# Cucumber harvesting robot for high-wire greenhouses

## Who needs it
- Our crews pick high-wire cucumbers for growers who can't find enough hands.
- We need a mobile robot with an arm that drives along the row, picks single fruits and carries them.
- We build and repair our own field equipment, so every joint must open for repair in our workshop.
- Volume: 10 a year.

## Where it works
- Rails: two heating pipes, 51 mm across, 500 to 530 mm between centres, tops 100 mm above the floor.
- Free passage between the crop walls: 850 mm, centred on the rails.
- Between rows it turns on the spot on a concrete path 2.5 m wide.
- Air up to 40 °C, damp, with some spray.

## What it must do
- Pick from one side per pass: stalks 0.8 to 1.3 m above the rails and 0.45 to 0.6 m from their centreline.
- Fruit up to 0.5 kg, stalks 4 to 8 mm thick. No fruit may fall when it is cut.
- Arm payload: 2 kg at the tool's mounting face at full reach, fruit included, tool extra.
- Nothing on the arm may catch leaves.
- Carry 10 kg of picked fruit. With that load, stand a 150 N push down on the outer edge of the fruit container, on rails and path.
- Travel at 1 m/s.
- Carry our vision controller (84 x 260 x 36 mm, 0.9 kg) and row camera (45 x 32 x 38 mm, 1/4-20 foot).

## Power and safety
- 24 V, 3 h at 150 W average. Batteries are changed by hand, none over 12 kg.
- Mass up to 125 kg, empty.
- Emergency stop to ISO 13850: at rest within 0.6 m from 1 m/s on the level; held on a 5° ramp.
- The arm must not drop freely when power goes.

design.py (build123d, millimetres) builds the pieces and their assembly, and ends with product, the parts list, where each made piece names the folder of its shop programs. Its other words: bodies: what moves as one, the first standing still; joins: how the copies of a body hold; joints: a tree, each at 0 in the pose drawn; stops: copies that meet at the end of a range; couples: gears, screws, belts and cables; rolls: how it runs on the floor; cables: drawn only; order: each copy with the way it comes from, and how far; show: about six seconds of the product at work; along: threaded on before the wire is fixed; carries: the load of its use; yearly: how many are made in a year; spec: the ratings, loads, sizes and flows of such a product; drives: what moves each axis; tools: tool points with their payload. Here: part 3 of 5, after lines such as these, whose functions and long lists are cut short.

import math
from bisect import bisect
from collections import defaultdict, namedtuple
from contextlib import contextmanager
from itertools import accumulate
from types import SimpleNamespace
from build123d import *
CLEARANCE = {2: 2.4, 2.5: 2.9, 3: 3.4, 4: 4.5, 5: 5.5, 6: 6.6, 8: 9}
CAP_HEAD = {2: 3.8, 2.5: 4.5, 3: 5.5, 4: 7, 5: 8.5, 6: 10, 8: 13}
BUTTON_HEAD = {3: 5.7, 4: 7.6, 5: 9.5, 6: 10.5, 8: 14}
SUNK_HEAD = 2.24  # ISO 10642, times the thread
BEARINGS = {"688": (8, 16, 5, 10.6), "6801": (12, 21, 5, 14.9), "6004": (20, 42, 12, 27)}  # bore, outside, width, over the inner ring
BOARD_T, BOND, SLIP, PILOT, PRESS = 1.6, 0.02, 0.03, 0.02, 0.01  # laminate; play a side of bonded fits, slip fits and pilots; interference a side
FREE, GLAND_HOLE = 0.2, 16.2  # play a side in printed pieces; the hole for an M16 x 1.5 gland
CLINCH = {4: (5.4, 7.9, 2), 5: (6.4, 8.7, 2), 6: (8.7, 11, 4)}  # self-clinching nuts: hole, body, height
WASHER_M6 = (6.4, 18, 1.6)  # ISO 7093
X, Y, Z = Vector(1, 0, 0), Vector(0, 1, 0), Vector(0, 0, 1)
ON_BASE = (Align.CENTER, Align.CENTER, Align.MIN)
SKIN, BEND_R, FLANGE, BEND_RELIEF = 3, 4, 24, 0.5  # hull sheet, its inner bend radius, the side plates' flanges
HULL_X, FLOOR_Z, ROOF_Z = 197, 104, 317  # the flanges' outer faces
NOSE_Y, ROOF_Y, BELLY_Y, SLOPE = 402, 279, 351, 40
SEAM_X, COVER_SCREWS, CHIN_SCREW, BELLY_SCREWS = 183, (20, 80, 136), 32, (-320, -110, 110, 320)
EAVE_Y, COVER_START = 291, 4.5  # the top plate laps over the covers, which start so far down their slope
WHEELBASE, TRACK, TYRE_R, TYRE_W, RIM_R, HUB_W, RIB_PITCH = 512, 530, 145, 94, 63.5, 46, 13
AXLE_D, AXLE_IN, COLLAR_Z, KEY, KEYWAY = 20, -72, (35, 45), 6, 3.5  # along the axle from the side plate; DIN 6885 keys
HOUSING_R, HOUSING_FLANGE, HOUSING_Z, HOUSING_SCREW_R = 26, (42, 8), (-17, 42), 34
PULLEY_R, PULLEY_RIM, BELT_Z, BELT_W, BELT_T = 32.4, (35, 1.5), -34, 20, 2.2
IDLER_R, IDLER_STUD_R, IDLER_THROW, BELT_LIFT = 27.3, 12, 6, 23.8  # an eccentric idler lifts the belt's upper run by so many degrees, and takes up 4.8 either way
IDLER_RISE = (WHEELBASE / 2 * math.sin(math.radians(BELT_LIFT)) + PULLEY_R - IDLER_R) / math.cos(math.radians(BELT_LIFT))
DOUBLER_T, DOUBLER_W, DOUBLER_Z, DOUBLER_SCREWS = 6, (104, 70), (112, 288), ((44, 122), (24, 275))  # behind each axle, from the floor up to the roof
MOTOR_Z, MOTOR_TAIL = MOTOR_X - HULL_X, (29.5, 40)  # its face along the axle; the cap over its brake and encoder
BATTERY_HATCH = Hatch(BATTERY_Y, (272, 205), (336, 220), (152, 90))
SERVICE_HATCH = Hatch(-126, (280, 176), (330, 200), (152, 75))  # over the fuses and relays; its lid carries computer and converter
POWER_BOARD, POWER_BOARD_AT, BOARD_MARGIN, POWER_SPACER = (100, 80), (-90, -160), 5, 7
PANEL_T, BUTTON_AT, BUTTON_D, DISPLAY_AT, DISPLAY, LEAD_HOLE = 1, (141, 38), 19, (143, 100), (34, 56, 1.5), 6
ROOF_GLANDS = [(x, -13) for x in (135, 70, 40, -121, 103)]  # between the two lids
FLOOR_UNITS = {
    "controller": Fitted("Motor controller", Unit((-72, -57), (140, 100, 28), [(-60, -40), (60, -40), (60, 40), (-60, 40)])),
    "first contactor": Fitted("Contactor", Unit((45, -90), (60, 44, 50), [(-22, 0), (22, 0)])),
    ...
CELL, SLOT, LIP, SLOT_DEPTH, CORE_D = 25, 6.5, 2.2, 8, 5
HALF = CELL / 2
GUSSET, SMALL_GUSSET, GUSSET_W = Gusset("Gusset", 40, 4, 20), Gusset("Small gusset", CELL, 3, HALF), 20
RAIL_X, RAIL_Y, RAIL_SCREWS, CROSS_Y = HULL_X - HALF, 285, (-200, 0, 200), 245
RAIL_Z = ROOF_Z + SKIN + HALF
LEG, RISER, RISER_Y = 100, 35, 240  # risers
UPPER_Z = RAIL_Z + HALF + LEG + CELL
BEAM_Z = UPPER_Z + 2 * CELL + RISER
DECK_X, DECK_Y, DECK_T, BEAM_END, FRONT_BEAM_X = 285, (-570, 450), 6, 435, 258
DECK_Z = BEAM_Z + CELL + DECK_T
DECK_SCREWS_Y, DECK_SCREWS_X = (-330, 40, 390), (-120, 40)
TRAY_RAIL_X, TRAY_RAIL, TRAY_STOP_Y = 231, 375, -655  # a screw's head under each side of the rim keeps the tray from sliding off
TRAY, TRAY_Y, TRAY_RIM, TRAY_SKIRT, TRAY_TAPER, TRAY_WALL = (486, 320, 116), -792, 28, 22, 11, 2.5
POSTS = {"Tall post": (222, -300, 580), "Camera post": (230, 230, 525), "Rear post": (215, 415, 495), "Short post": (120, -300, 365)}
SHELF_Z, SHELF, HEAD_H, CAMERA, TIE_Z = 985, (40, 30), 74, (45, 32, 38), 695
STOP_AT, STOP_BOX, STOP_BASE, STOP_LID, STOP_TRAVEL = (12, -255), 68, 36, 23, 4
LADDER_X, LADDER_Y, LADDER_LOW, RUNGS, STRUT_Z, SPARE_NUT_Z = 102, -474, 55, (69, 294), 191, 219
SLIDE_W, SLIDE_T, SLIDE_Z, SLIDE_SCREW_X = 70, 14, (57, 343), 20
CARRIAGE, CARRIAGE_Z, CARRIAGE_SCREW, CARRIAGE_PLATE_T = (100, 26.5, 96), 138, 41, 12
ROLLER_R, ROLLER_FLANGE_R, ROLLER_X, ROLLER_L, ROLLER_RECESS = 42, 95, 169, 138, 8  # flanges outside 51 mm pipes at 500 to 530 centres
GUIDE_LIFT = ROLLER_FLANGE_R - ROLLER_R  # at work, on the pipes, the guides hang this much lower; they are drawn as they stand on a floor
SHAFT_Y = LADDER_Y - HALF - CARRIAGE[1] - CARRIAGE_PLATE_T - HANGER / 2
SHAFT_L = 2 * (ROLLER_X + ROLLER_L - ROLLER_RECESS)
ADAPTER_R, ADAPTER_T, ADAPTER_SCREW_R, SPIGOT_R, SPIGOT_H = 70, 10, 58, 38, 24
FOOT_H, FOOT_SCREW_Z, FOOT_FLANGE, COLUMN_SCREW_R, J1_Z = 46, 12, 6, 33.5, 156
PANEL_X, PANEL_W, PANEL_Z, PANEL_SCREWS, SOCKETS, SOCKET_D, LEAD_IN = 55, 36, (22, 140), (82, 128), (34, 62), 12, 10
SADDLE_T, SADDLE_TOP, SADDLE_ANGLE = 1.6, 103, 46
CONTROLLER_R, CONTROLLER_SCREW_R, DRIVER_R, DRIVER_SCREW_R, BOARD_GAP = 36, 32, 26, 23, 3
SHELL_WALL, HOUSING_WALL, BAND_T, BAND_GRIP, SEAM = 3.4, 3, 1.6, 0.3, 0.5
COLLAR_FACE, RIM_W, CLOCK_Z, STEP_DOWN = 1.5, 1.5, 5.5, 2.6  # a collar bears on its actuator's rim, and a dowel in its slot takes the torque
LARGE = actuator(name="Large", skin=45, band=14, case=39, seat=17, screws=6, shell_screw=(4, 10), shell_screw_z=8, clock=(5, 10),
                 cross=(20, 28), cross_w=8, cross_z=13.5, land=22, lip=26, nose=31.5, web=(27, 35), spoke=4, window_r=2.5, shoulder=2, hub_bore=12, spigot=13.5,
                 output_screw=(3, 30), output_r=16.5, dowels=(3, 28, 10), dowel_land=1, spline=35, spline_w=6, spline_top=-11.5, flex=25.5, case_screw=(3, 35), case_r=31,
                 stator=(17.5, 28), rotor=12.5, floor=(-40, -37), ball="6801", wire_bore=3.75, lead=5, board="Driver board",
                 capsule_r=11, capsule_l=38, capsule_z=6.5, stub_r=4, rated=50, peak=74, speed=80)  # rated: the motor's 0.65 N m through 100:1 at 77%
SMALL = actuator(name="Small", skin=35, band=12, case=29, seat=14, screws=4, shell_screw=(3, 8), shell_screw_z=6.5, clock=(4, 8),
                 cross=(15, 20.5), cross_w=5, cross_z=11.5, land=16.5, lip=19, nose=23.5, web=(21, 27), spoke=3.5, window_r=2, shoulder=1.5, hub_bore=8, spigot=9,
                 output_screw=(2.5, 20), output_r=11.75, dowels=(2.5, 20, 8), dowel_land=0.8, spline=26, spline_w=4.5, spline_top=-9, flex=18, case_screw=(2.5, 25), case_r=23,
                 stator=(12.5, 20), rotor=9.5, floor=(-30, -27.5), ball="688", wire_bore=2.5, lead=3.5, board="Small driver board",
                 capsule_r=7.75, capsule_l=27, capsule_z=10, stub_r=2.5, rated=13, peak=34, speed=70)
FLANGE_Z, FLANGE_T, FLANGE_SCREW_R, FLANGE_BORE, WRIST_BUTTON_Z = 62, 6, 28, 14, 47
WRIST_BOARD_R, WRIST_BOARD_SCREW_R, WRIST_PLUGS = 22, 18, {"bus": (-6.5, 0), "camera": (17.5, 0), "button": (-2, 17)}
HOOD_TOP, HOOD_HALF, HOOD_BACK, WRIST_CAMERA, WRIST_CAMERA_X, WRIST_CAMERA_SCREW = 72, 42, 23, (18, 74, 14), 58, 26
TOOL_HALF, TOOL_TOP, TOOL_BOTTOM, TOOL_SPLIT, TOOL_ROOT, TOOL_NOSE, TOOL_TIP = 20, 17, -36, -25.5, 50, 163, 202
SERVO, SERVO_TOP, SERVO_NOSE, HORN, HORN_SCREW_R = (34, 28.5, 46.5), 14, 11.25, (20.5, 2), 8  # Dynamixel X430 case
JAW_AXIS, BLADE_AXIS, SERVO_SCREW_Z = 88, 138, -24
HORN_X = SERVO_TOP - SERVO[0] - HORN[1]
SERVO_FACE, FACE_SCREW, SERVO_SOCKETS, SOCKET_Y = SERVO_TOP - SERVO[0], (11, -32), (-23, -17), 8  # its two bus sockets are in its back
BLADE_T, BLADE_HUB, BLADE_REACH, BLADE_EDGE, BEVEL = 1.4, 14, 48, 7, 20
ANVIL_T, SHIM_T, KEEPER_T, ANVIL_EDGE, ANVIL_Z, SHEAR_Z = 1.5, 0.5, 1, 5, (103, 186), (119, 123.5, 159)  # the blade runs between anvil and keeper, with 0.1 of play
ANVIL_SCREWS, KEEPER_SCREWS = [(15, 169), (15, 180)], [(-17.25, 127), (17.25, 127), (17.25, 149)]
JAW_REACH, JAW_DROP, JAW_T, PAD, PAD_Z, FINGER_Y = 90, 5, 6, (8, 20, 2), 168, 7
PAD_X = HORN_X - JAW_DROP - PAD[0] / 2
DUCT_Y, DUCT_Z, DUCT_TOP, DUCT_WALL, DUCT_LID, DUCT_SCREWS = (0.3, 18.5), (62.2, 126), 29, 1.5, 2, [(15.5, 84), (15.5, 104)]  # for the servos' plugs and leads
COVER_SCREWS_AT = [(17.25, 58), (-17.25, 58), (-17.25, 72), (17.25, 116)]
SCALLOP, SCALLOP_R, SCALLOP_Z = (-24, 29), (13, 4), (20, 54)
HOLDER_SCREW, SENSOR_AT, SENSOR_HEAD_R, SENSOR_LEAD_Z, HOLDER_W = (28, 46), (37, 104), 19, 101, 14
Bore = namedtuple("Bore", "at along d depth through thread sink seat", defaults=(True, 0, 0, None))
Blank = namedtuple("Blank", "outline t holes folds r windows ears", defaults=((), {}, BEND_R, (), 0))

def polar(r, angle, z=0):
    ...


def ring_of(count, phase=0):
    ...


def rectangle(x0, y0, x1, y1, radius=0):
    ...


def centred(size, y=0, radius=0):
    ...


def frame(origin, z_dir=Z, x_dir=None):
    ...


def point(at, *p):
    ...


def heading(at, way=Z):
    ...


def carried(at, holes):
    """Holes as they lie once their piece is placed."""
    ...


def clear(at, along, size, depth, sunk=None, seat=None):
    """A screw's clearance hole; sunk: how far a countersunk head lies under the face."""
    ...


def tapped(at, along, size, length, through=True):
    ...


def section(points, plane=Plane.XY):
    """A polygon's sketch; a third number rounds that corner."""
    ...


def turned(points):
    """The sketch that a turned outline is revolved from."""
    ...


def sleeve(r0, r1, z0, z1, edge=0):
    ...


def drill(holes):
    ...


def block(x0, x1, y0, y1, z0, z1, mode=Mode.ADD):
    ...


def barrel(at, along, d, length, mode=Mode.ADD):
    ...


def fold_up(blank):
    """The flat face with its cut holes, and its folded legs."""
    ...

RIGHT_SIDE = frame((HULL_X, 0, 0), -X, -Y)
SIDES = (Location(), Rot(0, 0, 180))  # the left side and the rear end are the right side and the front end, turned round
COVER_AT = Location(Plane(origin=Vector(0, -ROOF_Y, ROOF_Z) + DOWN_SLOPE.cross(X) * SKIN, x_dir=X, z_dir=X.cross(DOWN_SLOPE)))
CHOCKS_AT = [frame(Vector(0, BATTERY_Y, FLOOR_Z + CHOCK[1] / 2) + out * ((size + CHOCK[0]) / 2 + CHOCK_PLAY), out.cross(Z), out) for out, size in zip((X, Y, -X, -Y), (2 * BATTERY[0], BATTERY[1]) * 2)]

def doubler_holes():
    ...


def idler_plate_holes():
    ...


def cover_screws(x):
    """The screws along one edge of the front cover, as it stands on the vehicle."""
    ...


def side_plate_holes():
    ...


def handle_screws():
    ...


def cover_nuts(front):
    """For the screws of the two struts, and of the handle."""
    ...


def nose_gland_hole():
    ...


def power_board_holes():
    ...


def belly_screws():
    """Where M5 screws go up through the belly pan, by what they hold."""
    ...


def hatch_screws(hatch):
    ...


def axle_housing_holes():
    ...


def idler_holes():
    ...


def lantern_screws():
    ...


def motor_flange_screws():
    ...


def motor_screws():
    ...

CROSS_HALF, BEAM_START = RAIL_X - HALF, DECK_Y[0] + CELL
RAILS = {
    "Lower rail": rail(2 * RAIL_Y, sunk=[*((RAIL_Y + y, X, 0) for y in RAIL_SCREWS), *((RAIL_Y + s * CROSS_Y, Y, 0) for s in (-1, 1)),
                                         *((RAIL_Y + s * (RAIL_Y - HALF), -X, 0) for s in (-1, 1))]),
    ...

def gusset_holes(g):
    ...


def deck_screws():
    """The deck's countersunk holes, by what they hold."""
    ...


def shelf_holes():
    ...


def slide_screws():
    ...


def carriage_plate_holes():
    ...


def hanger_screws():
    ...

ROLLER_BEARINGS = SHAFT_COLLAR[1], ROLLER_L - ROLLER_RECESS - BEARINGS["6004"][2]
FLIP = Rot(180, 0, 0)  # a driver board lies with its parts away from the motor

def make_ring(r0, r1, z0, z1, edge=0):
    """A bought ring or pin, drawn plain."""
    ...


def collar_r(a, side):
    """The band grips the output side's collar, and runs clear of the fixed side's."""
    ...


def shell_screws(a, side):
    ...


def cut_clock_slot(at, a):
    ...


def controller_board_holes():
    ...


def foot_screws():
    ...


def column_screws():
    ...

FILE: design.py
def foot_outline():
    under = FOOT_H - FOOT_FLANGE
    return [(SPIGOT_R, 0, 0.8), (LARGE.skin, 0, 0.4), (LARGE.skin, FOOT_H, 0.3), (29 - SLIP, FOOT_H), (29 - SLIP, FOOT_H + 3, 0.5), (26, FOOT_H + 3), (26, under), (SPIGOT_R, under)]


def foot_holes():
    return foot_screws() + column_screws() + [Bore(Vector(LARGE.skin, 0, SOCKETS[0]), -X, LEAD_IN, LARGE.skin - SPIGOT_R)]


def make_foot():
    with BuildPart() as part:
        revolve(turned(foot_outline()), Axis.Z)
        drill(foot_holes())
    return part.part


def column_outline():
    a = LARGE
    top, seat, room = J1_Z - COLLAR_FACE, J1_Z + a.case_z - SEAM, a.case - 1
    return [(29, FOOT_H, 0.5), (a.skin, FOOT_H, 0.3), (a.skin, J1_Z - a.band, 0.3), (collar_r(a, -1), J1_Z - a.band), (collar_r(a, -1), top, 0.3),
            (a.case + SLIP, top, 0.6), (a.case + SLIP, seat), (room, seat), (room, FOOT_H + 8), (29, FOOT_H + 8)]


def column_holes():
    wall = LARGE.skin - LARGE.case + 1
    holes = carried(Pos(0, 0, J1_Z), shell_screws(LARGE, -1)) + [tapped(h.at + Z * FOOT_FLANGE, Z, 4, 8) for h in column_screws()]
    return holes + [tapped((LARGE.skin, 0, z), -X, 3, wall) for z in PANEL_SCREWS] + [Bore(Vector(LARGE.skin, 0, SOCKETS[1]), -X, LEAD_IN, wall)]


def make_column():
    with BuildPart() as part:
        revolve(turned(column_outline()), Axis.Z)
        cut_clock_slot(Pos(0, 0, J1_Z), LARGE)
        drill(column_holes())
    return part.part


def make_saddle():
    with BuildPart() as part:
        revolve(Rot(0, 0, -SADDLE_ANGLE) * turned(sleeve(LARGE.skin, LARGE.skin + SADDLE_T, FOOT_H, SADDLE_TOP)), Axis.Z, 2 * SADDLE_ANGLE)
        drill([Bore(Vector(PANEL_X, 0, z), -X, d, 15) for z, d in ((SOCKETS[1], LEAD_IN), (PANEL_SCREWS[0], CLEARANCE[3]))])
    return part.part


def panel_screws():
    return [clear((PANEL_X, 0, z), -X, 3, 15) for z in PANEL_SCREWS]


def make_socket_panel():
    with BuildPart() as part:
        extrude(section(rectangle(-PANEL_W / 2, PANEL_Z[0], PANEL_W / 2, PANEL_Z[1], 6), Plane.YZ.offset(PANEL_X)), amount=20, dir=-X)
        fillet(part.faces().sort_by(Axis.X)[-1].edges(), 3)
        barrel((0, 0, 0), Z, 2 * LARGE.skin, J1_Z, Mode.SUBTRACT)
        barrel((0, 0, FOOT_H - 0.2), Z, 2 * (LARGE.skin + SADDLE_T), SADDLE_TOP - FOOT_H + 0.4, Mode.SUBTRACT)
        drill(panel_screws() + [Bore(Vector(PANEL_X, 0, z), -X, SOCKET_D + 2 * FREE, 15) for z in SOCKETS])
    return part.part


def coding(data, play=0):
    """The key that lets a plug into its own socket only."""
    with BuildSketch(Plane.XY.offset(4)) as sketch:
        with PolarLocations(3.8, 1, 45 if data else 180):
            Rectangle(1.6 + 2 * play, (1.2 if data else 3) + 2 * play)
    return sketch.sketch


def make_socket(data):
    """M12 panel socket: L-coded (IEC 61076-2-111) for the power, X-coded (IEC 61076-2-109) for Ethernet."""
    with BuildPart() as part:
        revolve(turned([(0, -8), (SOCKET_D / 2, -8, 0.5), (SOCKET_D / 2, 0), (8, 0), (8, 2), (6, 2), (6, 10), (0, 10)]), Axis.Z)
        extrude(coding(data, 0.1), amount=7, mode=Mode.SUBTRACT)
    return part.part


def make_plug(data):
    with BuildPart() as part:
        revolve(turned([(6, 2), (7.5, 2, 0.5), (7.5, 16), (7, 17), (7, 34), (4.5, 44), (0, 44), (0, 10.6), (6, 10.6)]), Axis.Z)
        extrude(Pos(0, 0, 0.5) * coding(data), amount=7)
    return part.part


def make_controller_board():
    with BuildPart() as part:
        Cylinder(CONTROLLER_R, BOARD_T, align=ON_BASE)
        drill([Bore(Vector(*p), Z, 3.2, BOARD_T) for p in controller_board_holes()])
    return part.part


# ================================================================ Wrist housing and tool
FLANGE_SEAT = FLANGE_Z - FLANGE_T


def flange_screws():
    return [clear(polar(FLANGE_SCREW_R, t, FLANGE_Z), -Z, 3, FLANGE_T, sunk=0.2) for t in (30, 150, 210, 330)]


def tool_screws():
    return [clear(polar(FLANGE_SCREW_R, t, 6), -Z, 4, 6) for t in (60, 120, 240, 300)]


def wrist_camera_screws():
    return [clear((WRIST_CAMERA_X, s * WRIST_CAMERA_SCREW, FLANGE_SEAT - WRIST_CAMERA[2] - 4), Z, 3, 4) for s in (-1, 1)]


def wrist_collar_outline():
    """The wrist housing is bonded over its spigot."""
    a = SMALL
    bore, spigot, r = a.case + SLIP, a.skin - HOUSING_WALL - 0.1, collar_r(a, 1)
    return [(bore, COLLAR_FACE, 0.3), (r, COLLAR_FACE, 0.3), (r, a.band), (spigot, a.band), (spigot, 2 * a.band, 0.5), (bore, 2 * a.band)]


def make_wrist_collar():
    with BuildPart() as part:
        revolve(turned(wrist_collar_outline()), Axis.Z)
        cut_clock_slot(Location(), SMALL)
        drill(shell_screws(SMALL, 1))
    return part.part


def make_wrist_housing():
    a, (high, wide, deep) = SMALL, WRIST_CAMERA
    with BuildPart() as hood:
        extrude(section([(25, HOOD_BACK), (HOOD_TOP - 12, HOOD_BACK + 2, 14), (HOOD_TOP, HOOD_BACK + 16, 8), (HOOD_TOP, FLANGE_SEAT, 2), (25, FLANGE_SEAT)], Plane.XZ), amount=HOOD_HALF, both=True)
        half = [(25, 18), (38, 18, 5), (44, HOOD_HALF - 1, 9), (HOOD_TOP + 1, HOOD_HALF - 1, 9)]
        extrude(section(half + [(x, -y, *r) for x, y, *r in half[::-1]]), amount=FLANGE_Z, dir=Z, mode=Mode.INTERSECT)
    with BuildPart() as part:
        barrel((0, 0, a.band), Z, 2 * a.skin, FLANGE_SEAT - a.band)
        add(hood.part)
        barrel((0, 0, 0), Z, 2 * (a.skin - HOUSING_WALL), FLANGE_Z, Mode.SUBTRACT)
        for h in flange_screws():
            barrel(h.at - Z * (FLANGE_T + 2), -Z, 10, 12)
            barrel(h.at - Z * FLANGE_T, -Z, 7, 3)
            barrel(h.at - Z * FLANGE_T, -Z, 4, 9, Mode.SUBTRACT)
        block(WRIST_CAMERA_X - high / 2 - FREE, WRIST_CAMERA_X + high / 2 + FREE, -wide / 2 - FREE, wide / 2 + FREE, FLANGE_SEAT - deep, FLANGE_Z, Mode.SUBTRACT)
        block(25, WRIST_CAMERA_X + 3, -8, 8, HOOD_BACK + 6, FLANGE_SEAT - deep + 1, Mode.SUBTRACT)
        drill(wrist_camera_screws() + [Bore(h.at, -Z, 6.5, 20) for h in wrist_camera_screws()])
        barrel((0, -a.skin, WRIST_BUTTON_Z), Y, 10 + 2 * FREE, 2 * a.skin, Mode.SUBTRACT)
    return part.part


def wrist_camera_holes():
    return [tapped(h.at + Z * 4, Z, 3, 5, through=False) for h in wrist_camera_screws()]


def make_wrist_camera():
    high, wide, deep = WRIST_CAMERA
    with BuildPart() as part:
        block(WRIST_CAMERA_X - high / 2, WRIST_CAMERA_X + high / 2, -wide / 2, wide / 2, FLANGE_SEAT - deep, FLANGE_SEAT)
        for y, d in ((-27, 8), (-9, 6), (9, 10), (27, 8)):
            barrel((WRIST_CAMERA_X, y, FLANGE_SEAT), -Z, d, 1, Mode.SUBTRACT)
        drill(wrist_camera_holes())
    return part.part


def make_wrist_button():
    with BuildPart() as part:
        revolve(turned([(0, -7), (5, -7, 0.4), (5, 0), (6.5, 0), (6.5, 1, 0.4), (0, 1)]), Axis.Z)
    return part.part


def wrist_board_holes():
    return [tuple(polar(WRIST_BOARD_SCREW_R, t))[:2] for t in ring_of(3, 60)]


def make_wrist_board():
    with BuildPart() as part:
        Cylinder(WRIST_BOARD_R, BOARD_T, align=ON_BASE)
        drill([Bore(Vector(*p), Z, 3.2, BOARD_T) for p in wrist_board_holes()])
    return part.part


def tool_flange_outline():
    return [(FLANGE_BORE / 2, FLANGE_SEAT, 0.5), (SMALL.skin, FLANGE_SEAT, 0.3), (SMALL.skin, FLANGE_Z, 0.5), (10, FLANGE_Z, 0.5), (10, FLANGE_Z - 3), (FLANGE_BORE / 2, FLANGE_Z - 3)]


def tool_flange_holes():
    under = [tapped((*p, FLANGE_SEAT), Z, 3, FLANGE_T) for p in wrist_board_holes()]
    return flange_screws() + under + [tapped((h.at.X, h.at.Y, FLANGE_Z), -Z, 4, FLANGE_T) for h in tool_screws()]


def make_tool_flange():
    with BuildPart() as part:
        revolve(turned(tool_flange_outline()), Axis.Z)
        drill(tool_flange_holes())
    return part.part


def servo_screws(axis):
    return [clear((0, s * TOOL_HALF, axis + SERVO_SCREW_Z), -Y * s, 2.5, TOOL_HALF - SERVO[1] / 2, seat=(5, 2.75)) for s in (-1, 1)]


def tool_cover_screws():
    return [Bore(Vector(TOOL_BOTTOM, y, z), X, 2.6, TOOL_SPLIT - TOOL_BOTTOM, seat=(4.6, 6.5)) for y, z in COVER_SCREWS_AT]


def anvil_screws():
    return [Bore(Vector(HORN_X, y, z), X, 2.6, ANVIL_T + SHIM_T) for y, z in ANVIL_SCREWS]


def keeper_screws():
    return [Bore(Vector(HORN_X - ANVIL_T - KEEPER_T, y, z), X, 2.6, KEEPER_T + 2 * ANVIL_T + SHIM_T) for y, z in KEEPER_SCREWS]


def face_screws():
    """They tie the anvil to the face of the blade's own servo."""
    return [clear((HORN_X, s * FACE_SCREW[0], BLADE_AXIS + FACE_SCREW[1]), X, 2.5, ANVIL_T + SHIM_T) for s in (-1, 1)]


def duct_screws():
    return [Bore(Vector(DUCT_TOP + DUCT_LID, y, z), -X, 2.6, DUCT_LID) for y, z in DUCT_SCREWS]

def make_tool_body():
    """x toward the wrist camera, z forward from the flange; the jaw opens toward -y."""
    roof, step_z, (near, far), (back, front) = SERVO_FACE, SHEAR_Z[1] - 0.5, DUCT_Y, DUCT_Z
    outline = lambda x0, x1, y0, y1, radius, z: section(rectangle(x0, y0, x1, y1, radius), Plane.XY.offset(z))
    with BuildPart() as part:
        extrude(section([(TOOL_SPLIT, 10), (TOOL_TOP, 10), (TOOL_TOP, TOOL_NOSE - 5), (-6, TOOL_NOSE - 2), (-10, TOOL_NOSE), (roof, TOOL_NOSE), (roof, step_z), (TOOL_SPLIT, step_z)], Plane.XZ),
                amount=TOOL_HALF, both=True)
        fillet(part.edges().filter_by(Axis.Z).group_by(Axis.X)[-1], 4)
        root = SMALL.skin
        loft([outline(-root, root, -root, root, root - 0.5, 14), outline(TOOL_BOTTOM - 0.2, TOOL_TOP + 1, -TOOL_HALF - 1, TOOL_HALF + 1, 9, TOOL_ROOT)])
        revolve(turned([(0, -2.5), (10 - FREE, -2.5, 0.5), (10 - FREE, 0), (root, 0), (root, 14), (0, 14)]), Axis.Z)
        loft([outline(roof, -4, FINGER_Y - 2, TOOL_HALF - 0.5, 1, TOOL_NOSE - 6), outline(roof, -9, FINGER_Y - 1, TOOL_HALF - 0.5, 1, ANVIL_SCREWS[1][1]), outline(roof, -15, 12, 17, 1, TOOL_TIP)], ruled=True)
        extrude(section([(10, HOLDER_SCREW[1] - 20), (HOLDER_SCREW[0] + 14, HOLDER_SCREW[1] - 20, 8), (HOLDER_SCREW[0] + 14, HOLDER_SCREW[1] + 16, 8), (10, HOLDER_SCREW[1] + 16)], Plane.XZ), amount=12, dir=Y)
        block(TOOL_TOP, 50, -HOLDER_W - 0.3, 0, 22, TOOL_ROOT + 1, Mode.SUBTRACT)
        for axis in (JAW_AXIS, BLADE_AXIS):
            block(TOOL_SPLIT - 1, SERVO_TOP, -SERVO[1] / 2 - FREE, SERVO[1] / 2 + FREE, axis + SERVO_NOSE - SERVO[2] - FREE, axis + SERVO_NOSE + FREE, Mode.SUBTRACT)
            drill(servo_screws(axis))
        block(SERVO_TOP, DUCT_TOP, near, far, back - 1, front)
        block(SERVO_TOP - 1, DUCT_TOP + 1, near + DUCT_WALL, SERVO[1] / 2 + FREE, back + 0.5, front - DUCT_WALL, Mode.SUBTRACT)
        block(0, SERVO_TOP + 8, near + DUCT_WALL, 10.5, TOOL_ROOT - 10, back + 1, Mode.SUBTRACT)
        block(DUCT_TOP - 3, DUCT_TOP + 1, near - 1, near + 2, SENSOR_LEAD_Z - 2, SENSOR_LEAD_Z + 2, Mode.SUBTRACT)
        for h in duct_screws():
            barrel(h.at - X * DUCT_LID, -X, 5.5, DUCT_TOP - TOOL_TOP)
        drill([Bore(Vector(0, 0, -3), Z, FLANGE_BORE - 2, TOOL_ROOT + 6), Bore(Vector(HOLDER_SCREW[0], 0, HOLDER_SCREW[1]), Y, 6, 12)])
        drill(tool_screws() + [Bore(h.at, Z, 10, TOOL_ROOT - 5.5) for h in tool_screws()])
        for s in (-1, 1):
            with Locations(frame((SCALLOP[0], s * SCALLOP[1], SCALLOP_Z[0]), (0, -s * 0.08, 1))):
                Cone(SCALLOP_R[0], SCALLOP_R[1], SCALLOP_Z[1] - SCALLOP_Z[0], align=ON_BASE, mode=Mode.SUBTRACT)
        drill([Bore(h.at + h.along * h.depth, h.along, 1.7, 7, through=False) for h in tool_cover_screws() + anvil_screws() + keeper_screws() + duct_screws()])
    return part.part


def make_duct_lid():
    with BuildPart() as part:
        extrude(section(rectangle(DUCT_Y[0], DUCT_Z[0], DUCT_Y[1], DUCT_Z[1], 1), Plane.YZ.offset(DUCT_TOP)), amount=DUCT_LID, dir=X)
        drill(duct_screws())
    return part.part


def make_tool_cover():
    arm_low = HORN_X - JAW_DROP - JAW_T - 0.5
    with BuildPart() as part:
        extrude(section([(TOOL_SPLIT, TOOL_ROOT + 0.2), (TOOL_BOTTOM, TOOL_ROOT + 0.2), (TOOL_BOTTOM, 112, 20), (arm_low - 1.5, 124), (TOOL_SPLIT, 124)], Plane.XZ), amount=TOOL_HALF, both=True)
        extrude(section([(FINGER_Y + 4, 105), (TOOL_HALF, 105), (TOOL_HALF, PAD_Z + 6), (16, TOOL_TIP - 8), (12, TOOL_TIP - 8), (FINGER_Y, PAD_Z + 12), (FINGER_Y, PAD_Z - 12), (FINGER_Y + 4, PAD_Z - 24)],
                        Plane.YZ.offset(PAD_X)), amount=PAD[0] / 2, both=True)
        block(TOOL_SPLIT, arm_low, -TOOL_HALF, FINGER_Y + 4, JAW_AXIS - 11, 126, Mode.SUBTRACT)
        block(TOOL_SPLIT, arm_low, -SERVO[1] / 2, SERVO[1] / 2, TOOL_ROOT + 3, JAW_AXIS + 14, Mode.SUBTRACT)
        drill(tool_cover_screws())
    return part.part


def horn_screws(thick, seat=None):
    return [clear(polar(HORN_SCREW_R, t, thick), -Z, 2, thick, seat=seat) for t in ring_of(4, 45)]


def jaw_screws():
    return horn_screws(JAW_DROP + JAW_T, (4.4, 2.8))


def make_servo():
    """z along its output, from the horn's face; x forward."""
    (height, width, length), back = SERVO, -HORN[1]
    with BuildPart() as part:
        extrude(section(rectangle(SERVO_NOSE - length, -width / 2, SERVO_NOSE, width / 2, 3), Plane.XY.offset(back)), amount=height, dir=-Z)
        barrel((0, 0, back), -Z, HORN[0] + 0.1, 4, Mode.SUBTRACT)
        for x in SERVO_SOCKETS:
            block(x - 2, x + 2, SOCKET_Y - 5.5, SOCKET_Y + 5.5, back - height, back - height + 5, Mode.SUBTRACT)
        drill(servo_holes())
    return part.part


def servo_holes():
    sides = [tapped((SERVO_SCREW_Z, s * SERVO[1] / 2, HORN_X), -Y * s, 2.5, 4, through=False) for s in (-1, 1)]
    return sides + [tapped((FACE_SCREW[1], s * FACE_SCREW[0], -HORN[1]), -Z, 2.5, 4.5, through=False) for s in (-1, 1)]


def horn_holes():
    """The horn takes no more screw than it is thick: the jaw's go in 1.8, the blade's 1.6."""
    return [tapped(h.at, -Z, 2, HORN[1]) for h in horn_screws(0)]


def make_servo_horn():
    with BuildPart() as part:
        barrel((0, 0, 0), -Z, HORN[0], HORN[1] + 3.9)
        drill(horn_holes())
    return part.part


def make_jaw():
    """On its servo's horn: x forward, y toward the fixed finger."""
    face = FINGER_Y - 2 * PAD[2] - 6  # the pads hold a 6 mm stem
    with BuildPart() as part:
        barrel((0, 0, 0), Z, HORN[0], JAW_DROP)
        barrel((0, 0, JAW_DROP), Z, HORN[0] + 4, JAW_T)
        extrude(section([(0, -9), (JAW_REACH - 8, face - 9), (JAW_REACH - 8, face), (40, face + 3), (0, 9)], Plane.XY.offset(JAW_DROP)), amount=JAW_T, dir=Z)
        extrude(section([(44, -15), (JAW_REACH - 14, -15, 10), (JAW_REACH, face - 4, 2), (JAW_REACH, face), (44, face)], Plane.XY.offset(JAW_DROP)), amount=PAD[0], dir=Z)
        drill(jaw_screws())
    return part.part


def pad_blank():
    return Blank(centred(PAD, radius=1), PAD[2])


def make_pad():
    with BuildPart() as part:
        fold_up(pad_blank())
    return part.part


BEVEL_W = BLADE_T / math.tan(math.radians(BEVEL))
EDGE_START = 19


def blade_blank():
    """It is cut from the anvil's sheet, and ground to its thickness."""
    notch, hub = BLADE_EDGE - BEVEL_W - 1, BLADE_HUB
    heel = [(EDGE_START, notch, 1), (EDGE_START - 4, notch, 1), (hub - 1, 6, 2), (5.8, hub, 12), (-hub, hub, 13.5), (-hub, -hub, 13.5), (5.8, -hub, 8), (10, -10, 4)]
    return Blank([(20, -10, 20), (BLADE_REACH, -1, 2), (BLADE_REACH, BLADE_EDGE), (EDGE_START, BLADE_EDGE), *heel], ANVIL_T, [(h.at.X, h.at.Y, h.d) for h in horn_screws(0)])


def make_blade():
    with BuildPart() as part:
        fold_up(blade_blank()._replace(t=BLADE_T))
        extrude(section([(BLADE_EDGE, 0), (BLADE_EDGE, BLADE_T), (BLADE_EDGE - BEVEL_W, BLADE_T)], Plane.YZ.offset(EDGE_START)), amount=BLADE_REACH, dir=X, mode=Mode.SUBTRACT)
    return part.part


def flat_holes(holes):
    return [(h.at.Y, h.at.Z, h.d) for h in holes]


def shear_heel(start):
    """The rear of the shear's plates, which lies in the servo's pocket."""
    half, step_z = SERVO[1] / 2, SHEAR_Z[1]
    return [(-TOOL_HALF, step_z), (-half, step_z), (-half, start, 2), (half, start, 2), (half, step_z), (TOOL_HALF, step_z)]


def anvil_blank(thick=ANVIL_T, stock=0):
    """x across the tool, y along it; stock: what is left on its edge for grinding.
    It reaches back round the horn, so that the blade always lies on it and crosses its edge as scissors do."""
    (start, tip), front, edge = ANVIL_Z, SHEAR_Z[2], ANVIL_EDGE - stock
    prong = [(TOOL_HALF, front), (TOOL_HALF - 1, tip), (edge, tip), (edge, front + 2), (ANVIL_EDGE + 1, front + 2), (ANVIL_EDGE + 1, front), (-TOOL_HALF, front, 4)]
    return Blank(shear_heel(start) + prong, thick, flat_holes(anvil_screws() + keeper_screws() + face_screws()) + [(0, BLADE_AXIS, HORN[0] + 0.5)])


def blade_spacer_blank():
    room, z = BLADE_HUB + 0.6, BLADE_AXIS
    cut = round(room * math.tan(math.radians(22.5)), 1)
    inside = [(TOOL_HALF, z + 14), (room, z + 14), (room, z - cut), (cut, z - room), (-cut, z - room), (-room, z - cut), (-TOOL_HALF, z - cut)]
    return Blank(shear_heel(SHEAR_Z[0]) + inside, ANVIL_T, flat_holes(keeper_screws()))


def blade_keeper_blank():
    front = SHEAR_Z[2] - 2
    return Blank(shear_heel(SHEAR_Z[0]) + [(TOOL_HALF, front, 4), (-TOOL_HALF, front, 16)], KEEPER_T, flat_holes(keeper_screws()) + [(0, BLADE_AXIS, HORN[0] + 0.5)])


def make_blade_spacer():
    with BuildPart() as part:
        fold_up(blade_spacer_blank())
    return part.part


def make_blade_keeper():
    with BuildPart() as part:
        fold_up(blade_keeper_blank())
    return part.part


def make_anvil():
    with BuildPart() as part:
        fold_up(anvil_blank())
    return part.part


def make_anvil_shim():
    """Its thickness is picked at assembly: it brings the anvil's face level with the horn's."""
    with BuildPart() as part:
        fold_up(anvil_blank(SHIM_T))
    return part.part


def holder_screws():
    """Sunk well under the face, so that neither a leaf nor the tray's rim meets the head."""
    return [clear((HOLDER_SCREW[0], -HOLDER_W, HOLDER_SCREW[1]), Y, 5, HOLDER_W, sunk=2)]


def make_sensor_holder():
    (x, z), low = SENSOR_AT, TOOL_TOP + 0.3
    with BuildPart() as part:
        extrude(section([(low, 23, 2), (HOLDER_SCREW[0] + 18, 23, 8), (HOLDER_SCREW[0] + 20, z - 10), (low + 4, z - 10), (low, z - 30)], Plane.XZ), amount=HOLDER_W, dir=-Y)
        barrel((x, 0, z), -Y, 2 * SENSOR_HEAD_R, HOLDER_W)
        barrel((x, 0, z - 3), -Y, 24, HOLDER_W - 3, Mode.SUBTRACT)
        drill([*holder_screws(), Bore(Vector(x, -HOLDER_W / 2, z + SENSOR_HEAD_R), -Z, 8 + 2 * FREE, 14)])
        drill([Bore(Vector(x - 9, -HOLDER_W, z - 3 + 5 * k), Y, 2, 3) for k in (-1, 0, 1)])  # drain holes
    return part.part


def make_range_sensor():
    with BuildPart() as part:
        revolve(turned([(0, -12), (4, -12, 0.4), (4, 0), (5, 0), (5, 1.5, 0.3), (0, 1.5)]), Axis.Z)
    return part.part


def make_knob(length):
    with BuildPart() as part:
        revolve(turned([(0, -length), (2.5, -length, 0.5), (2.5, 0), (6, 0), (6, 2), (10, 2, 0.8), (10, 9, 1.5), (0, 9)]), Axis.Z)
    return part.part


# ================================================================ Standard parts
def make_screw(standard, size, length):
    """Its origin is the face that bears on the work; the shank points to -z."""
    r, tip = size / 2, min(0.12 * size, 0.6)
    if standard == "ISO4762":
        head, top = [(r, 0), (CAP_HEAD[size] / 2, 0), (CAP_HEAD[size] / 2, size, size / 10)], size
    elif standard == "ISO7380":
        rim, top = BUTTON_HEAD[size] / 2, 0.55 * size
        head = [(r, 0), (rim, 0), (rim, 0.15 * top), (0.88 * rim, 0.45 * top), (0.45 * rim, top)]
    elif standard == "ISO10642":
        head, top = [(r, r - SUNK_HEAD * r), (SUNK_HEAD * r, 0)], 0
    else:
        head, top = [(r, 0), (size * 0.95, 0), (size * 0.95, size / 2), (size * 0.6, size * 0.8)], size * 0.8
    with BuildPart() as part:
        revolve(turned([(0, -length), (r, -length, tip), *head, (0, top)]), Axis.Z)
        with BuildSketch(Plane.XY.offset(top)):
            RegularPolygon(0.36 * size, 6)
        extrude(amount=-0.4 * size, mode=Mode.SUBTRACT)
    return part.part


def make_ball_bearing(name, outer):
    bore, outside, width, land = BEARINGS[name]
    return make_ring(*((land / 2 + 0.05, outside / 2) if outer else (bore / 2, land / 2)), 0, width, 0.3)


def make_clinch_nut(size):
    shank, body, height = CLINCH[size]
    with BuildPart() as part:
        revolve(turned([(size / 2, -0.9), (shank / 2, -0.9), (shank / 2, 0), (body / 2, 0), (body / 2, height), (size / 2, height)]), Axis.Z)
    return part.part


def make_gland():
    with BuildPart() as part:
        revolve(turned([(5, -8), (8, -8), (8, 0), (9.5, 0), (9.5, 18), (7.5, 24), (5, 24)]), Axis.Z)
        with BuildSketch():
            RegularPolygon(9.6, 6, major_radius=False)
            Circle(9, mode=Mode.SUBTRACT)
        extrude(amount=4)
    return part.part


def make_lock_nut(thread_d, flats, height):
    with BuildPart() as part:
        with BuildSketch():
            RegularPolygon(flats / 2, 6, major_radius=False)
            Circle(thread_d / 2, mode=Mode.SUBTRACT)
        extrude(amount=height)
    return part.part


# ================================================================ Where each copy stands, and in what order it gets there
places, bodies, joins, joints, couples, drives, cables = defaultdict(list), defaultdict(list, chassis=[]), [], [], [], [], []
open_steps = [[]]


def listed(vector):
    return [round(v, 4) for v in vector]


def copy(piece, at, body="chassis"):
    places[piece].append(at)
    bodies[body].append(name := f"{piece}-{len(places[piece])}")
    return name


def step(names, way=None, travel=0, **more):
    open_steps[-1].append({"put": list(names), **({"from": listed(way), "travel": travel} if way is not None else {}), **more})
    return names


def put(piece, at, way=None, travel=60, body="chassis", **held):
    """One copy, in a step of its own; held: the joins that keep it, as press=other."""
    name = step([copy(piece, at, body)], way, travel)[0]
    joins.extend([name, other, how] for how, other in held.items())
    return name


@contextmanager
def aside(name, way, travel, **more):
    """What is put inside is built as a group, which then comes in from that way."""
    open_steps.append([])
    yield
    group = {"group": name, "steps": open_steps.pop()}
    open_steps[-1].append(group)
    step(["@" + name], way, travel, **more)


def screw(kind, holes, at=Location(), body="chassis", beyond=10):
    """A screw in each hole, with threadlocker where its thread is in metal; those that come from one way share a step."""
    by_way = defaultdict(list)
    for h in carried(at, holes):
        down = h.seat[1] if h.seat else (h.sink - SUNK_HEAD * SCREWS[kind][1]) / 2 if h.sink else 0
        by_way[tuple(round(v, 4) + 0 for v in -h.along)].append(copy(kind, frame(h.at + h.along * down, -h.along), body))
    for way, names in by_way.items():
        step(names, way, SCREWS[kind][2] + beyond)
    return [name for names in by_way.values() for name in names]


def upward(points, z):
    return [Bore(Vector(x, y, z), Z, 0, 0) for x, y in points]


def bearing(kind, at, way, inner_body, outer_body, pressed_into, travel=40):
    """Its outer ring is pressed in; gives its inner ring."""
    inner, outer = step([copy(f"Bearing {kind} inner", at, inner_body), copy(f"Bearing {kind} outer", at, outer_body)], way, travel)
    joins.append([outer, pressed_into, "press"])
    return inner


def clinch(sheet, holes, at):
    """A self-clinching nut, pressed in from behind each hole."""
    by_way = defaultdict(list)
    for h in carried(at, holes):
        size = next(size for size, (d, _, _) in CLINCH.items() if d == h.d)
        by_way[tuple(round(v, 4) + 0 for v in h.along)].append(copy(f"Clinch nut M{size}", frame(h.at + h.along * SKIN, h.along)))
    for way, nuts in by_way.items():
        joins.extend([nut, sheet, "press"] for nut in step(nuts, way, 8))


def gland(at, wall):
    put("Cable gland", at, heading(at), 20)
    put("Gland nut", at * Pos(0, 0, -wall) * FLIP, -heading(at), 12)


def board(piece, at, holes, spacer, gap, kind, body="chassis"):
    step([copy(spacer, at * Pos(x, y, -gap), body) for x, y in holes], heading(at), 20)
    put(piece, at, heading(at), 30, body)
    screw(kind, [Bore(Vector(x, y, BOARD_T), -Z, 0, 0) for x, y in holes], at, body)


def hinge(name, on, at, **more):
    joints.append({"name": name, "type": "hinge", "on": on, "moves": name, "at": listed(at.position), "axis": listed(heading(at)), **more})


SCREWS = {f"{name} M{size}x{length}": (standard, size, length) for name, standard, sizes in (
    ("Cap screw", "ISO4762", ((2, 3), (2, 5), (2, 8), (2.5, 6), (2.5, 20), (2.5, 25), (3, 8), (3, 16), (3, 30), (3, 35), (4, 12), (4, 14), (5, 12), (5, 16), (6, 6), (6, 20), (6, 30), (6, 55), (6, 90))),
    ("Button screw", "ISO7380", ((3, 10), (3, 12), (4, 12), (5, 8), (5, 10), (6, 10), (6, 16), (6, 20), (6, 25), (8, 16), (8, 20))),
    ("Sunk screw", "ISO10642", ((3, 8), (3, 12), (4, 10), (5, 16), (5, 20), (6, 12), (6, 16), (8, 40)))) for size, length in sizes}
SCREWS |= {"Pan screw M2x10": ("ISO7045", 2, 10), "Tapping screw 2.2x6.5": ("TAPPING", 2.2, 6.5), "Tapping screw 2.2x9.5": ("TAPPING", 2.2, 9.5)}
WHEELS = {"right rear wheel": (0, 1), "right front wheel": (0, -1), "left front wheel": (1, 1), "left rear wheel": (1, -1)}  # side; 1 for the driven axle
tyres, rollers, stops = [], [], []


def axle_at(wheel):
    side, end = WHEELS[wheel]
    return SIDES[side] * frame((HULL_X, end * WHEELBASE / 2, TYRE_R), X, -Z)


def build_axle(wheel):
    at = axle_at(wheel)
    out = heading(at)
    with aside(wheel + " hub", out, 100):
        housing = put("Axle housing", at)
        rings = [bearing("6004", at * Pos(0, 0, z), way, wheel, "chassis", housing) for z, way in ((HOUSING_Z[0], -out), (COLLAR_Z[0] - BEARINGS["6004"][2], out))]
        axle = put("Axle", at, out, 130, wheel)
        put("Axle seal", at, out, 70, press=housing)
    joins.extend([ring, axle, "press"] for ring in rings)
    doubler = at * Rot(0, 0, 90) * Pos(0, 0, -SKIN - DOUBLER_T)
    put("Axle doubler", doubler, -out, 90)
    screw("Button screw M6x10", [h._replace(at=h.at + Z * (DOUBLER_T + SKIN), along=-Z) for h in doubler_holes()], doubler)
    if WHEELS[wheel][1] > 0:
        put("Motor lantern", at, -out, 70)
        screw("Button screw M6x25", lantern_screws(), at)
    else:
        screw("Button screw M6x16", upward([tuple(h.at)[:2] for h in axle_housing_holes()], -SKIN - DOUBLER_T), at)
    put("Pulley key", at, heading(at, X), 10, wheel, press=axle)
    hinge(wheel, "chassis", frame(at.position, X))
    return axle


def build_belt(turn, name, wheels):
    """Each pulley goes into the belt at its middle, where it is widest, and along to its end; the three slide onto the axles together.
    The coupling keeps the driven pulley on, and a set screw the other."""
    inward, at = heading(turn, -X), turn * frame((HULL_X, 0, TYRE_R), X, Y)
    plate = turn * RIGHT_SIDE * Pos(-IDLER_THROW, 0, SKIN)
    put("Idler plate", plate, inward, 30)
    screw("Button screw M6x10", upward([tuple(h.at)[:2] for h in idler_plate_holes()], -SKIN), plate)
    with aside(name + " belt", inward, 100):
        belt = put("Belt", at * Pos(0, 0, BELT_Z))
        middle = at.position + Z * WHEELBASE / 2 * math.tan(math.radians(BELT_LIFT / 2))
        pulleys = [step([copy("Pulley", axle_at(wheel), wheel)], path=[listed(middle - axle_at(wheel).position), listed(inward * 40)])[0] for wheel in wheels]
    idle = axle_at(wheels[1])
    put("Set screw M5x8", idle * frame((0, AXLE_D / 2 + 8, BELT_Z), Y), heading(idle, Y), 40, wheels[1])
    at, idler = at * Pos(0, IDLER_RISE, 0), name + " idler"
    _, roller = step([copy("Idler stud", at), copy("Idler wheel", at, idler)], inward, 60)
    screw("Button screw M8x20", [h._replace(at=h.at + Z * (SKIN + DOUBLER_T)) for h in idler_holes()], at)
    hinge(idler, "chassis", frame(at.position, X))
    couples.extend({"follows": body, "drive": wheels[0], "between": [follower, pulleys[0]], "belt": belt} for body, follower in ((wheels[1], pulleys[1]), (idler, roller)))


def build_vehicle():
    under = FLOOR_Z - SKIN
    put("Belly pan", Pos(0, 0, under))
    axles = {}
    for side, (turn, name) in enumerate(zip(SIDES, ("right", "left"))):
        driven, idle = (wheel for wheel in WHEELS if WHEELS[wheel][0] == side)
        with aside(name + " side", Z, 240):
            clinch(put("Side plate", turn * RIGHT_SIDE), side_plate_holes(), turn * RIGHT_SIDE)
            axles |= {wheel: build_axle(wheel) for wheel in (driven, idle)}
            build_belt(turn, name, (driven, idle))
            at = axle_at(driven)
            inward, face = -heading(at), at * Pos(0, 0, MOTOR_Z)
            coupling = put("Coupling", at, inward, 70, driven, clamp=axles[driven])
            with aside(driven + " motor", inward, 40):
                put("Motor flange", at)
                motor = step([copy("Gearmotor", face), copy("Gearmotor shaft", face, driven)], inward, 40)
                screw("Sunk screw M5x16", motor_screws(), at)
            screw("Cap screw M5x16", motor_flange_screws(), at)
        joins.append([coupling, motor[1], "clamp"])
        screw("Button screw M5x10", upward([p for p in belly_screws()["sides"] if (p[0] < 0) == side], under))
        drives.append({"joint": driven, "by": motor, "rated": 34, "peak": 70, "speed": 395, "brake": True})
    for at in CHOCKS_AT:
        step([copy("Battery chock", at)], path=[listed(heading(at, X) * -10), [0, 0, 240]])
    for name, unit in FLOOR_UNITS.values():
        put(name, Pos(*unit.at, FLOOR_Z), Z, 240)
    screw("Button screw M5x10", upward(belly_screws()["chocks"] + belly_screws()["units"], under))
    board("Power board", Pos(*POWER_BOARD_AT, FLOOR_Z + POWER_SPACER), power_board_holes(), "Spacer M3x7", POWER_SPACER, "Button screw M3x12")

    roof = ROOF_Z + SKIN
    for turn, name in zip(SIDES, ("Front cover", "Rear cover")):
        with aside(name.lower(), heading(turn, -Y), 150):
            cover = put(name, turn * COVER_AT)
            clinch(cover, cover_nuts(name == "Front cover"), turn * COVER_AT)
            gland(turn * frame(nose_gland_hole().at, -Y), SKIN)
            if name == "Front cover":
                out, face = -heading(COVER_AT), COVER_AT * Pos(0, 0, -PANEL_T)
                for panel, part, s in (("Status panel", "Power button", 1), ("Charge panel", "Charge socket", -1)):
                    put(panel, face, out, 10, glue=cover)
                    put(part, face * Pos(s * BUTTON_AT[0], BUTTON_AT[1], 0) * FLIP, out, 40)
                    put("Panel nut", COVER_AT * Pos(s * BUTTON_AT[0], BUTTON_AT[1], SKIN), -out, 35)
                put("Status display", face * Pos(*DISPLAY_AT, 0) * FLIP, out, 10, glue="Status panel-1")
                put("Handle", COVER_AT, out, 10)
                screw("Button screw M4x12", handle_screws(), COVER_AT)
            else:
                at = turn * COVER_AT * Pos(*BUTTON_AT, 0)
                put("Reset button", at * FLIP, -heading(at), 40)
                put("Panel nut", at * Pos(0, 0, SKIN), heading(at), 35)
        screw("Button screw M5x10", cover_screws(SEAM_X) + cover_screws(-SEAM_X), turn)
    with aside("top", Z, 120):
        top = put("Top plate", Pos(0, 0, ROOF_Z))
        for name, hatch in (("Hatch gasket", BATTERY_HATCH), ("Service gasket", SERVICE_HATCH)):
            joins.extend([post, top, "press"] for post in step([copy("Standoff M5", Pos(*p, ROOF_Z)) for p in hatch_screws(hatch)], -Z, 10))
            put(name, Pos(0, hatch.y, roof), Z, 10, glue=top)
        for turn in SIDES:
            put("Eave seal", turn * Pos(0, -EAVE_Y, ROOF_Z), -Z, 10, glue=top)
        for p in ROOF_GLANDS:
            gland(Pos(*p, roof), SKIN)

    for wheel in WHEELS:
        at = axle_at(wheel)
        middle, out = at * Pos(0, 0, TRACK / 2 - HULL_X), heading(at)
        put("Wheel key", at, heading(at, X), 10, wheel, press=axles[wheel])
        tyres.append([wheel, step([copy("Tyre", middle, wheel), copy("Rim", middle, wheel)], out, 100)[0]])
        put("Washer M8", middle * Pos(0, 0, HUB_W / 2), out, 30, wheel)
        screw("Button screw M8x16", [Bore(Z * (HUB_W / 2 + 2), -Z, 0, 0)], middle, wheel)


def put_rail(name, at, way=None, travel=60, nuts=()):
    """A rail, with its slot nuts slid in from its far end beforehand."""
    if not nuts:
        return put(name, at, way, travel)
    with aside(f"{name.lower()} {len(places[name]) + 1}", way, travel):
        put(name, at)
        step([copy("Slot nut", nut) for nut in nuts], heading(at), RAILS[name].length)


def rail_screws(name, at, kind, side, only=lambda h: True):
    screw(kind, [h for h in RAILS[name].holes if not h.thread and h.along == -side and only(h)], at)


def corner(origin, first, second, g=GUSSET):
    """A gusset's place, and the slot nuts under its first and its second leg."""
    at = frame(origin, first.cross(second), first)
    return at, frame(point(at, g.hole, 0, 0), second, first), frame(point(at, 0, g.hole, 0), first, second)


def put_gusset(at, g=GUSSET):
    put(g.name, at, heading(at, (X + Y).normalized()), 15)
    screw("Button screw M6x10", gusset_holes(g), at, beyond=g.leg)


def build_ladder(turn):
    """The frame of one guide, from its cross rail forward."""
    turned_round = lambda some: [turn * at for at in some]
    both = (-1, 1)
    inner = LADDER_X - HALF
    beside = {s: turned_round(corner((s * LADDER_X + HALF, -CROSS_Y - HALF, RAIL_Z), X, -Y)) for s in both}
    under = {s: turned_round(corner((s * LADDER_X, LADDER_Y + HALF, RAIL_Z - HALF), Y, -Z)) for s in both}
    rung = {(s, z): turned_round(corner((s * inner, LADDER_Y, z + up * HALF), -X * s, Z * up)) for s in both for z, up in zip(RUNGS, (1, -1))}
    forward, cross = heading(turn, -Y), turn * frame((-CROSS_HALF, -CROSS_Y, RAIL_Z), X, Z)
    put_rail("Cross rail", cross, nuts=[beside[s][1] for s in both])
    for s in both:
        put_rail("Outrigger", turn * frame((s * LADDER_X, -CROSS_Y - HALF, RAIL_Z), -Y, Z), forward, 20, [beside[s][2], under[s][1]])
    rail_screws("Cross rail", cross, "Cap screw M6x30", -Y)
    for s in both:
        put_gusset(beside[s][0])
        spare = [frame((LADDER_X, LADDER_Y - HALF, SPARE_NUT_Z), -Y, Z)] * (s > 0 and turn is SIDES[0])  # a set screw locks it until it is needed
        put_rail("Upright", turn * Pos(s * LADDER_X, LADDER_Y, LADDER_LOW), forward, 20, [under[s][2], *(rung[s, z][2] for z in RUNGS), *spare])
        for at in spare:
            put("Set screw M6x6", at * Pos(0, 0, 6 - SLOT_DEPTH), forward, 15)
        put_gusset(under[s][0])
    for z in RUNGS:
        slide_nuts = [turn * frame((s * SLIDE_SCREW_X, LADDER_Y - HALF, z), -Y, X) for s in both]
        put_rail("Rung", turn * frame((-inner, LADDER_Y, z), X, Z), forward, 40, [*slide_nuts, *(rung[s, z][1] for s in both)])
        for s in both:
            put_gusset(rung[s, z][0])


def build_guide(turn, end):
    body, forward, face = end + " guide", heading(turn, -Y), turn * Pos(0, LADDER_Y - HALF, 0)
    for s in (-1, 1):
        put("Strut", turn * frame((s * LADDER_X, -NOSE_Y - SKIN, STRUT_Z), -Y, Z), heading(turn, X * s), 30)
    step([copy("Washer M6", face * frame((s * LADDER_X, 0, STRUT_Z), -Y)) for s in (-1, 1)], forward, 10)
    screw("Cap screw M6x90", [clear((s * LADDER_X, -WASHER_M6[2], STRUT_Z), Y, 6, CELL) for s in (-1, 1)], face)
    raised = Pos(0, 0, GUIDE_LIFT)
    rail, _, carriage = step([copy("Slide rail", face), copy("Slide motor", face), copy("Carriage", raised * face, body)], forward, 120)
    heads = screw("Cap screw M6x20", slide_screws(), face)
    plate = raised * face * frame((0, -CARRIAGE[1], CARRIAGE_Z), -Y, X)
    put("Carriage plate", plate, forward, 20, body)
    screw("Button screw M6x20", carriage_plate_holes()[:4], plate, body)
    hanger = raised * turn * Pos(0, SHAFT_Y, 0)
    with aside(end + " rollers", forward, 150):
        put("Hanger", hanger, body=body)
        shaft = put("Roller shaft", hanger * frame((0, 0, ROLLER_R), X, Z), heading(turn, X), SHAFT_L, body)
        put("Set screw M8x12", hanger * frame((0, 0, ROLLER_R - AXLE_D / 2 - 12), -Z), -Z, 20, body)
        for s in (1, -1):
            at = hanger * frame((s * ROLLER_X, 0, ROLLER_R), X * s, Z)
            out, name = heading(at), f"{end} {'right' if heading(at).X > 0 else 'left'} roller"
            put("Shaft collar", at, out, ROLLER_L + 20, body, clamp=shaft)
            with aside(name, out, ROLLER_L):
                roller = put("Roller", at, body=name)
                cap = put("Roller cap", at, -out, 40, name, press=roller)
                for z, way, seat in zip(ROLLER_BEARINGS, (-out, out), (cap, roller)):  # the inner rings slide onto the shaft, between collar and washer
                    bearing("6004", at * Pos(0, 0, z), way, body, name, seat)
            put("Washer M8", at * Pos(0, 0, ROLLER_L - ROLLER_RECESS), out, 20, body)
            screw("Button screw M8x16", [Bore(Z * (ROLLER_L - ROLLER_RECESS + 2), -Z, 0, 0)], at, body)
            rollers.append((name, body, at, roller))
    screw("Sunk screw M8x40", hanger_screws(), hanger, body)
    # The lead screw lowers the rollers until its current shows that they bear, and lifts them for a turn. It locks itself, so the guides prop the robot against
    # a lean on the tray, and no flange can climb its pipe. The heads of the rail's screws stop the carriage.
    middle, reach = CARRIAGE_Z + GUIDE_LIFT, (CAP_HEAD[6] + CARRIAGE[2]) / 2
    ends = [RUNGS[0] + reach - middle, RUNGS[1] - reach - middle]
    joints.append({"name": body, "type": "slide", "on": "chassis", "moves": body, "at": listed(plate.position), "axis": [0, 0, 1], "range": ends})
    drives.append({"joint": body, "by": [rail, carriage], "rated": 400, "peak": 800, "speed": 10})
    stops.extend({"joint": body, "at": at, "between": [carriage, head]} for at, head in zip(ends, heads[::2]))
    for name, on, at, _ in rollers[-2:]:
        hinge(name, on, frame(at.position, X))

def build_frame():
    lower = [turn * frame((RAIL_X, -RAIL_Y, RAIL_Z), Y, Z) for turn in SIDES]
    upper = [frame((s * RAIL_X, -RAIL_Y, UPPER_Z), Y, Z) for s in (1, -1)]
    with aside("frame", Z, 420):
        put_rail("Lower rail", lower[0])
        for turn, end in zip(SIDES, ("front", "rear")):
            with aside(end + " ladder", -X, 20):
                build_ladder(turn)
        put_rail("Lower rail", lower[1], -X, 20)
        for at in lower:
            rail_screws("Lower rail", at, "Cap screw M6x30", Y)
            step([copy("Leg", Pos(at.position.X, s * (RAIL_Y - HALF), RAIL_Z + HALF)) for s in (-1, 1)], Z, 20)
            rail_screws("Lower rail", at, "Cap screw M6x30", -X)
    for at in lower:
        rail_screws("Lower rail", at, "Cap screw M6x30", X)
    for turn, end in zip(SIDES, ("front", "rear")):
        build_guide(turn, end)
    for k, at in enumerate(upper):
        with aside(f"upper side {k + 1}", Z, 20):
            put_rail("Upper rail", at)
            step([copy("Riser", Pos(at.position.X, s * RISER_Y, UPPER_Z + CELL)) for s in (-1, 1)], Z, 20)
            rail_screws("Upper rail", at, "Cap screw M6x55", -X)
        rail_screws("Upper rail", at, "Cap screw M6x55", X)

    under, front = DECK_Z - DECK_T, frame((-FRONT_BEAM_X, DECK_Y[0] + HALF, BEAM_Z), X, Z)
    beams = [frame((s * RAIL_X, BEAM_START, BEAM_Z), Y, Z) for s in (1, -1)]
    for at in beams:
        put_rail("Deck beam", at, Z, 20, [frame((at.position.X, y, under), Z, Y) for y in DECK_SCREWS_Y])
        rail_screws("Deck beam", at, "Cap screw M6x55", X)
    roots = {x: corner((x, DECK_Y[0], BEAM_Z), -Y, Z, SMALL_GUSSET) for x in (-TRAY_RAIL_X, TRAY_RAIL_X)}
    put_rail("Front beam", front, -Y, 20, [frame((x, DECK_Y[0] + HALF, under), Z, X) for x in DECK_SCREWS_X] + [nut * Rot(0, 0, 90) for _, _, nut in roots.values()])
    rail_screws("Front beam", front, "Cap screw M6x30", Y)
    for x, (_, nut, _) in roots.items():
        put_rail("Tray rail", frame((x, DECK_Y[0], BEAM_Z - HALF), -Y, Z), -Y, 20, [nut, frame((x, TRAY_STOP_Y, BEAM_Z), Z, Y)])
    rail_screws("Front beam", front, "Cap screw M6x30", -Y)
    for at, _, _ in roots.values():
        put_gusset(at, SMALL_GUSSET)
    screw("Cap screw M6x6", [Bore(Vector(x, TRAY_STOP_Y, BEAM_Z), -Z, 0, 0) for x in roots])
    with aside("deck", Z, 120):
        build_deck(Pos(0, 0, under))
    screw("Sunk screw M6x12", deck_screws()["beams"], Pos(0, 0, under))
    tray = put("Tray", Pos(0, TRAY_Y, BEAM_Z), Z, 120)
    joins.extend([tray, f"Tray rail-{k}", "rests"] for k in (1, 2))


SHELF_AT = frame((POSTS["Camera post"][0] - HALF, POSTS["Camera post"][1], SHELF_Z), -X, -Y)
HEAD_AT = Pos(point(SHELF_AT, 0, 0, shelf_holes()[0].at.Z))
STOP_PLACE = Pos(*STOP_AT, DECK_Z)
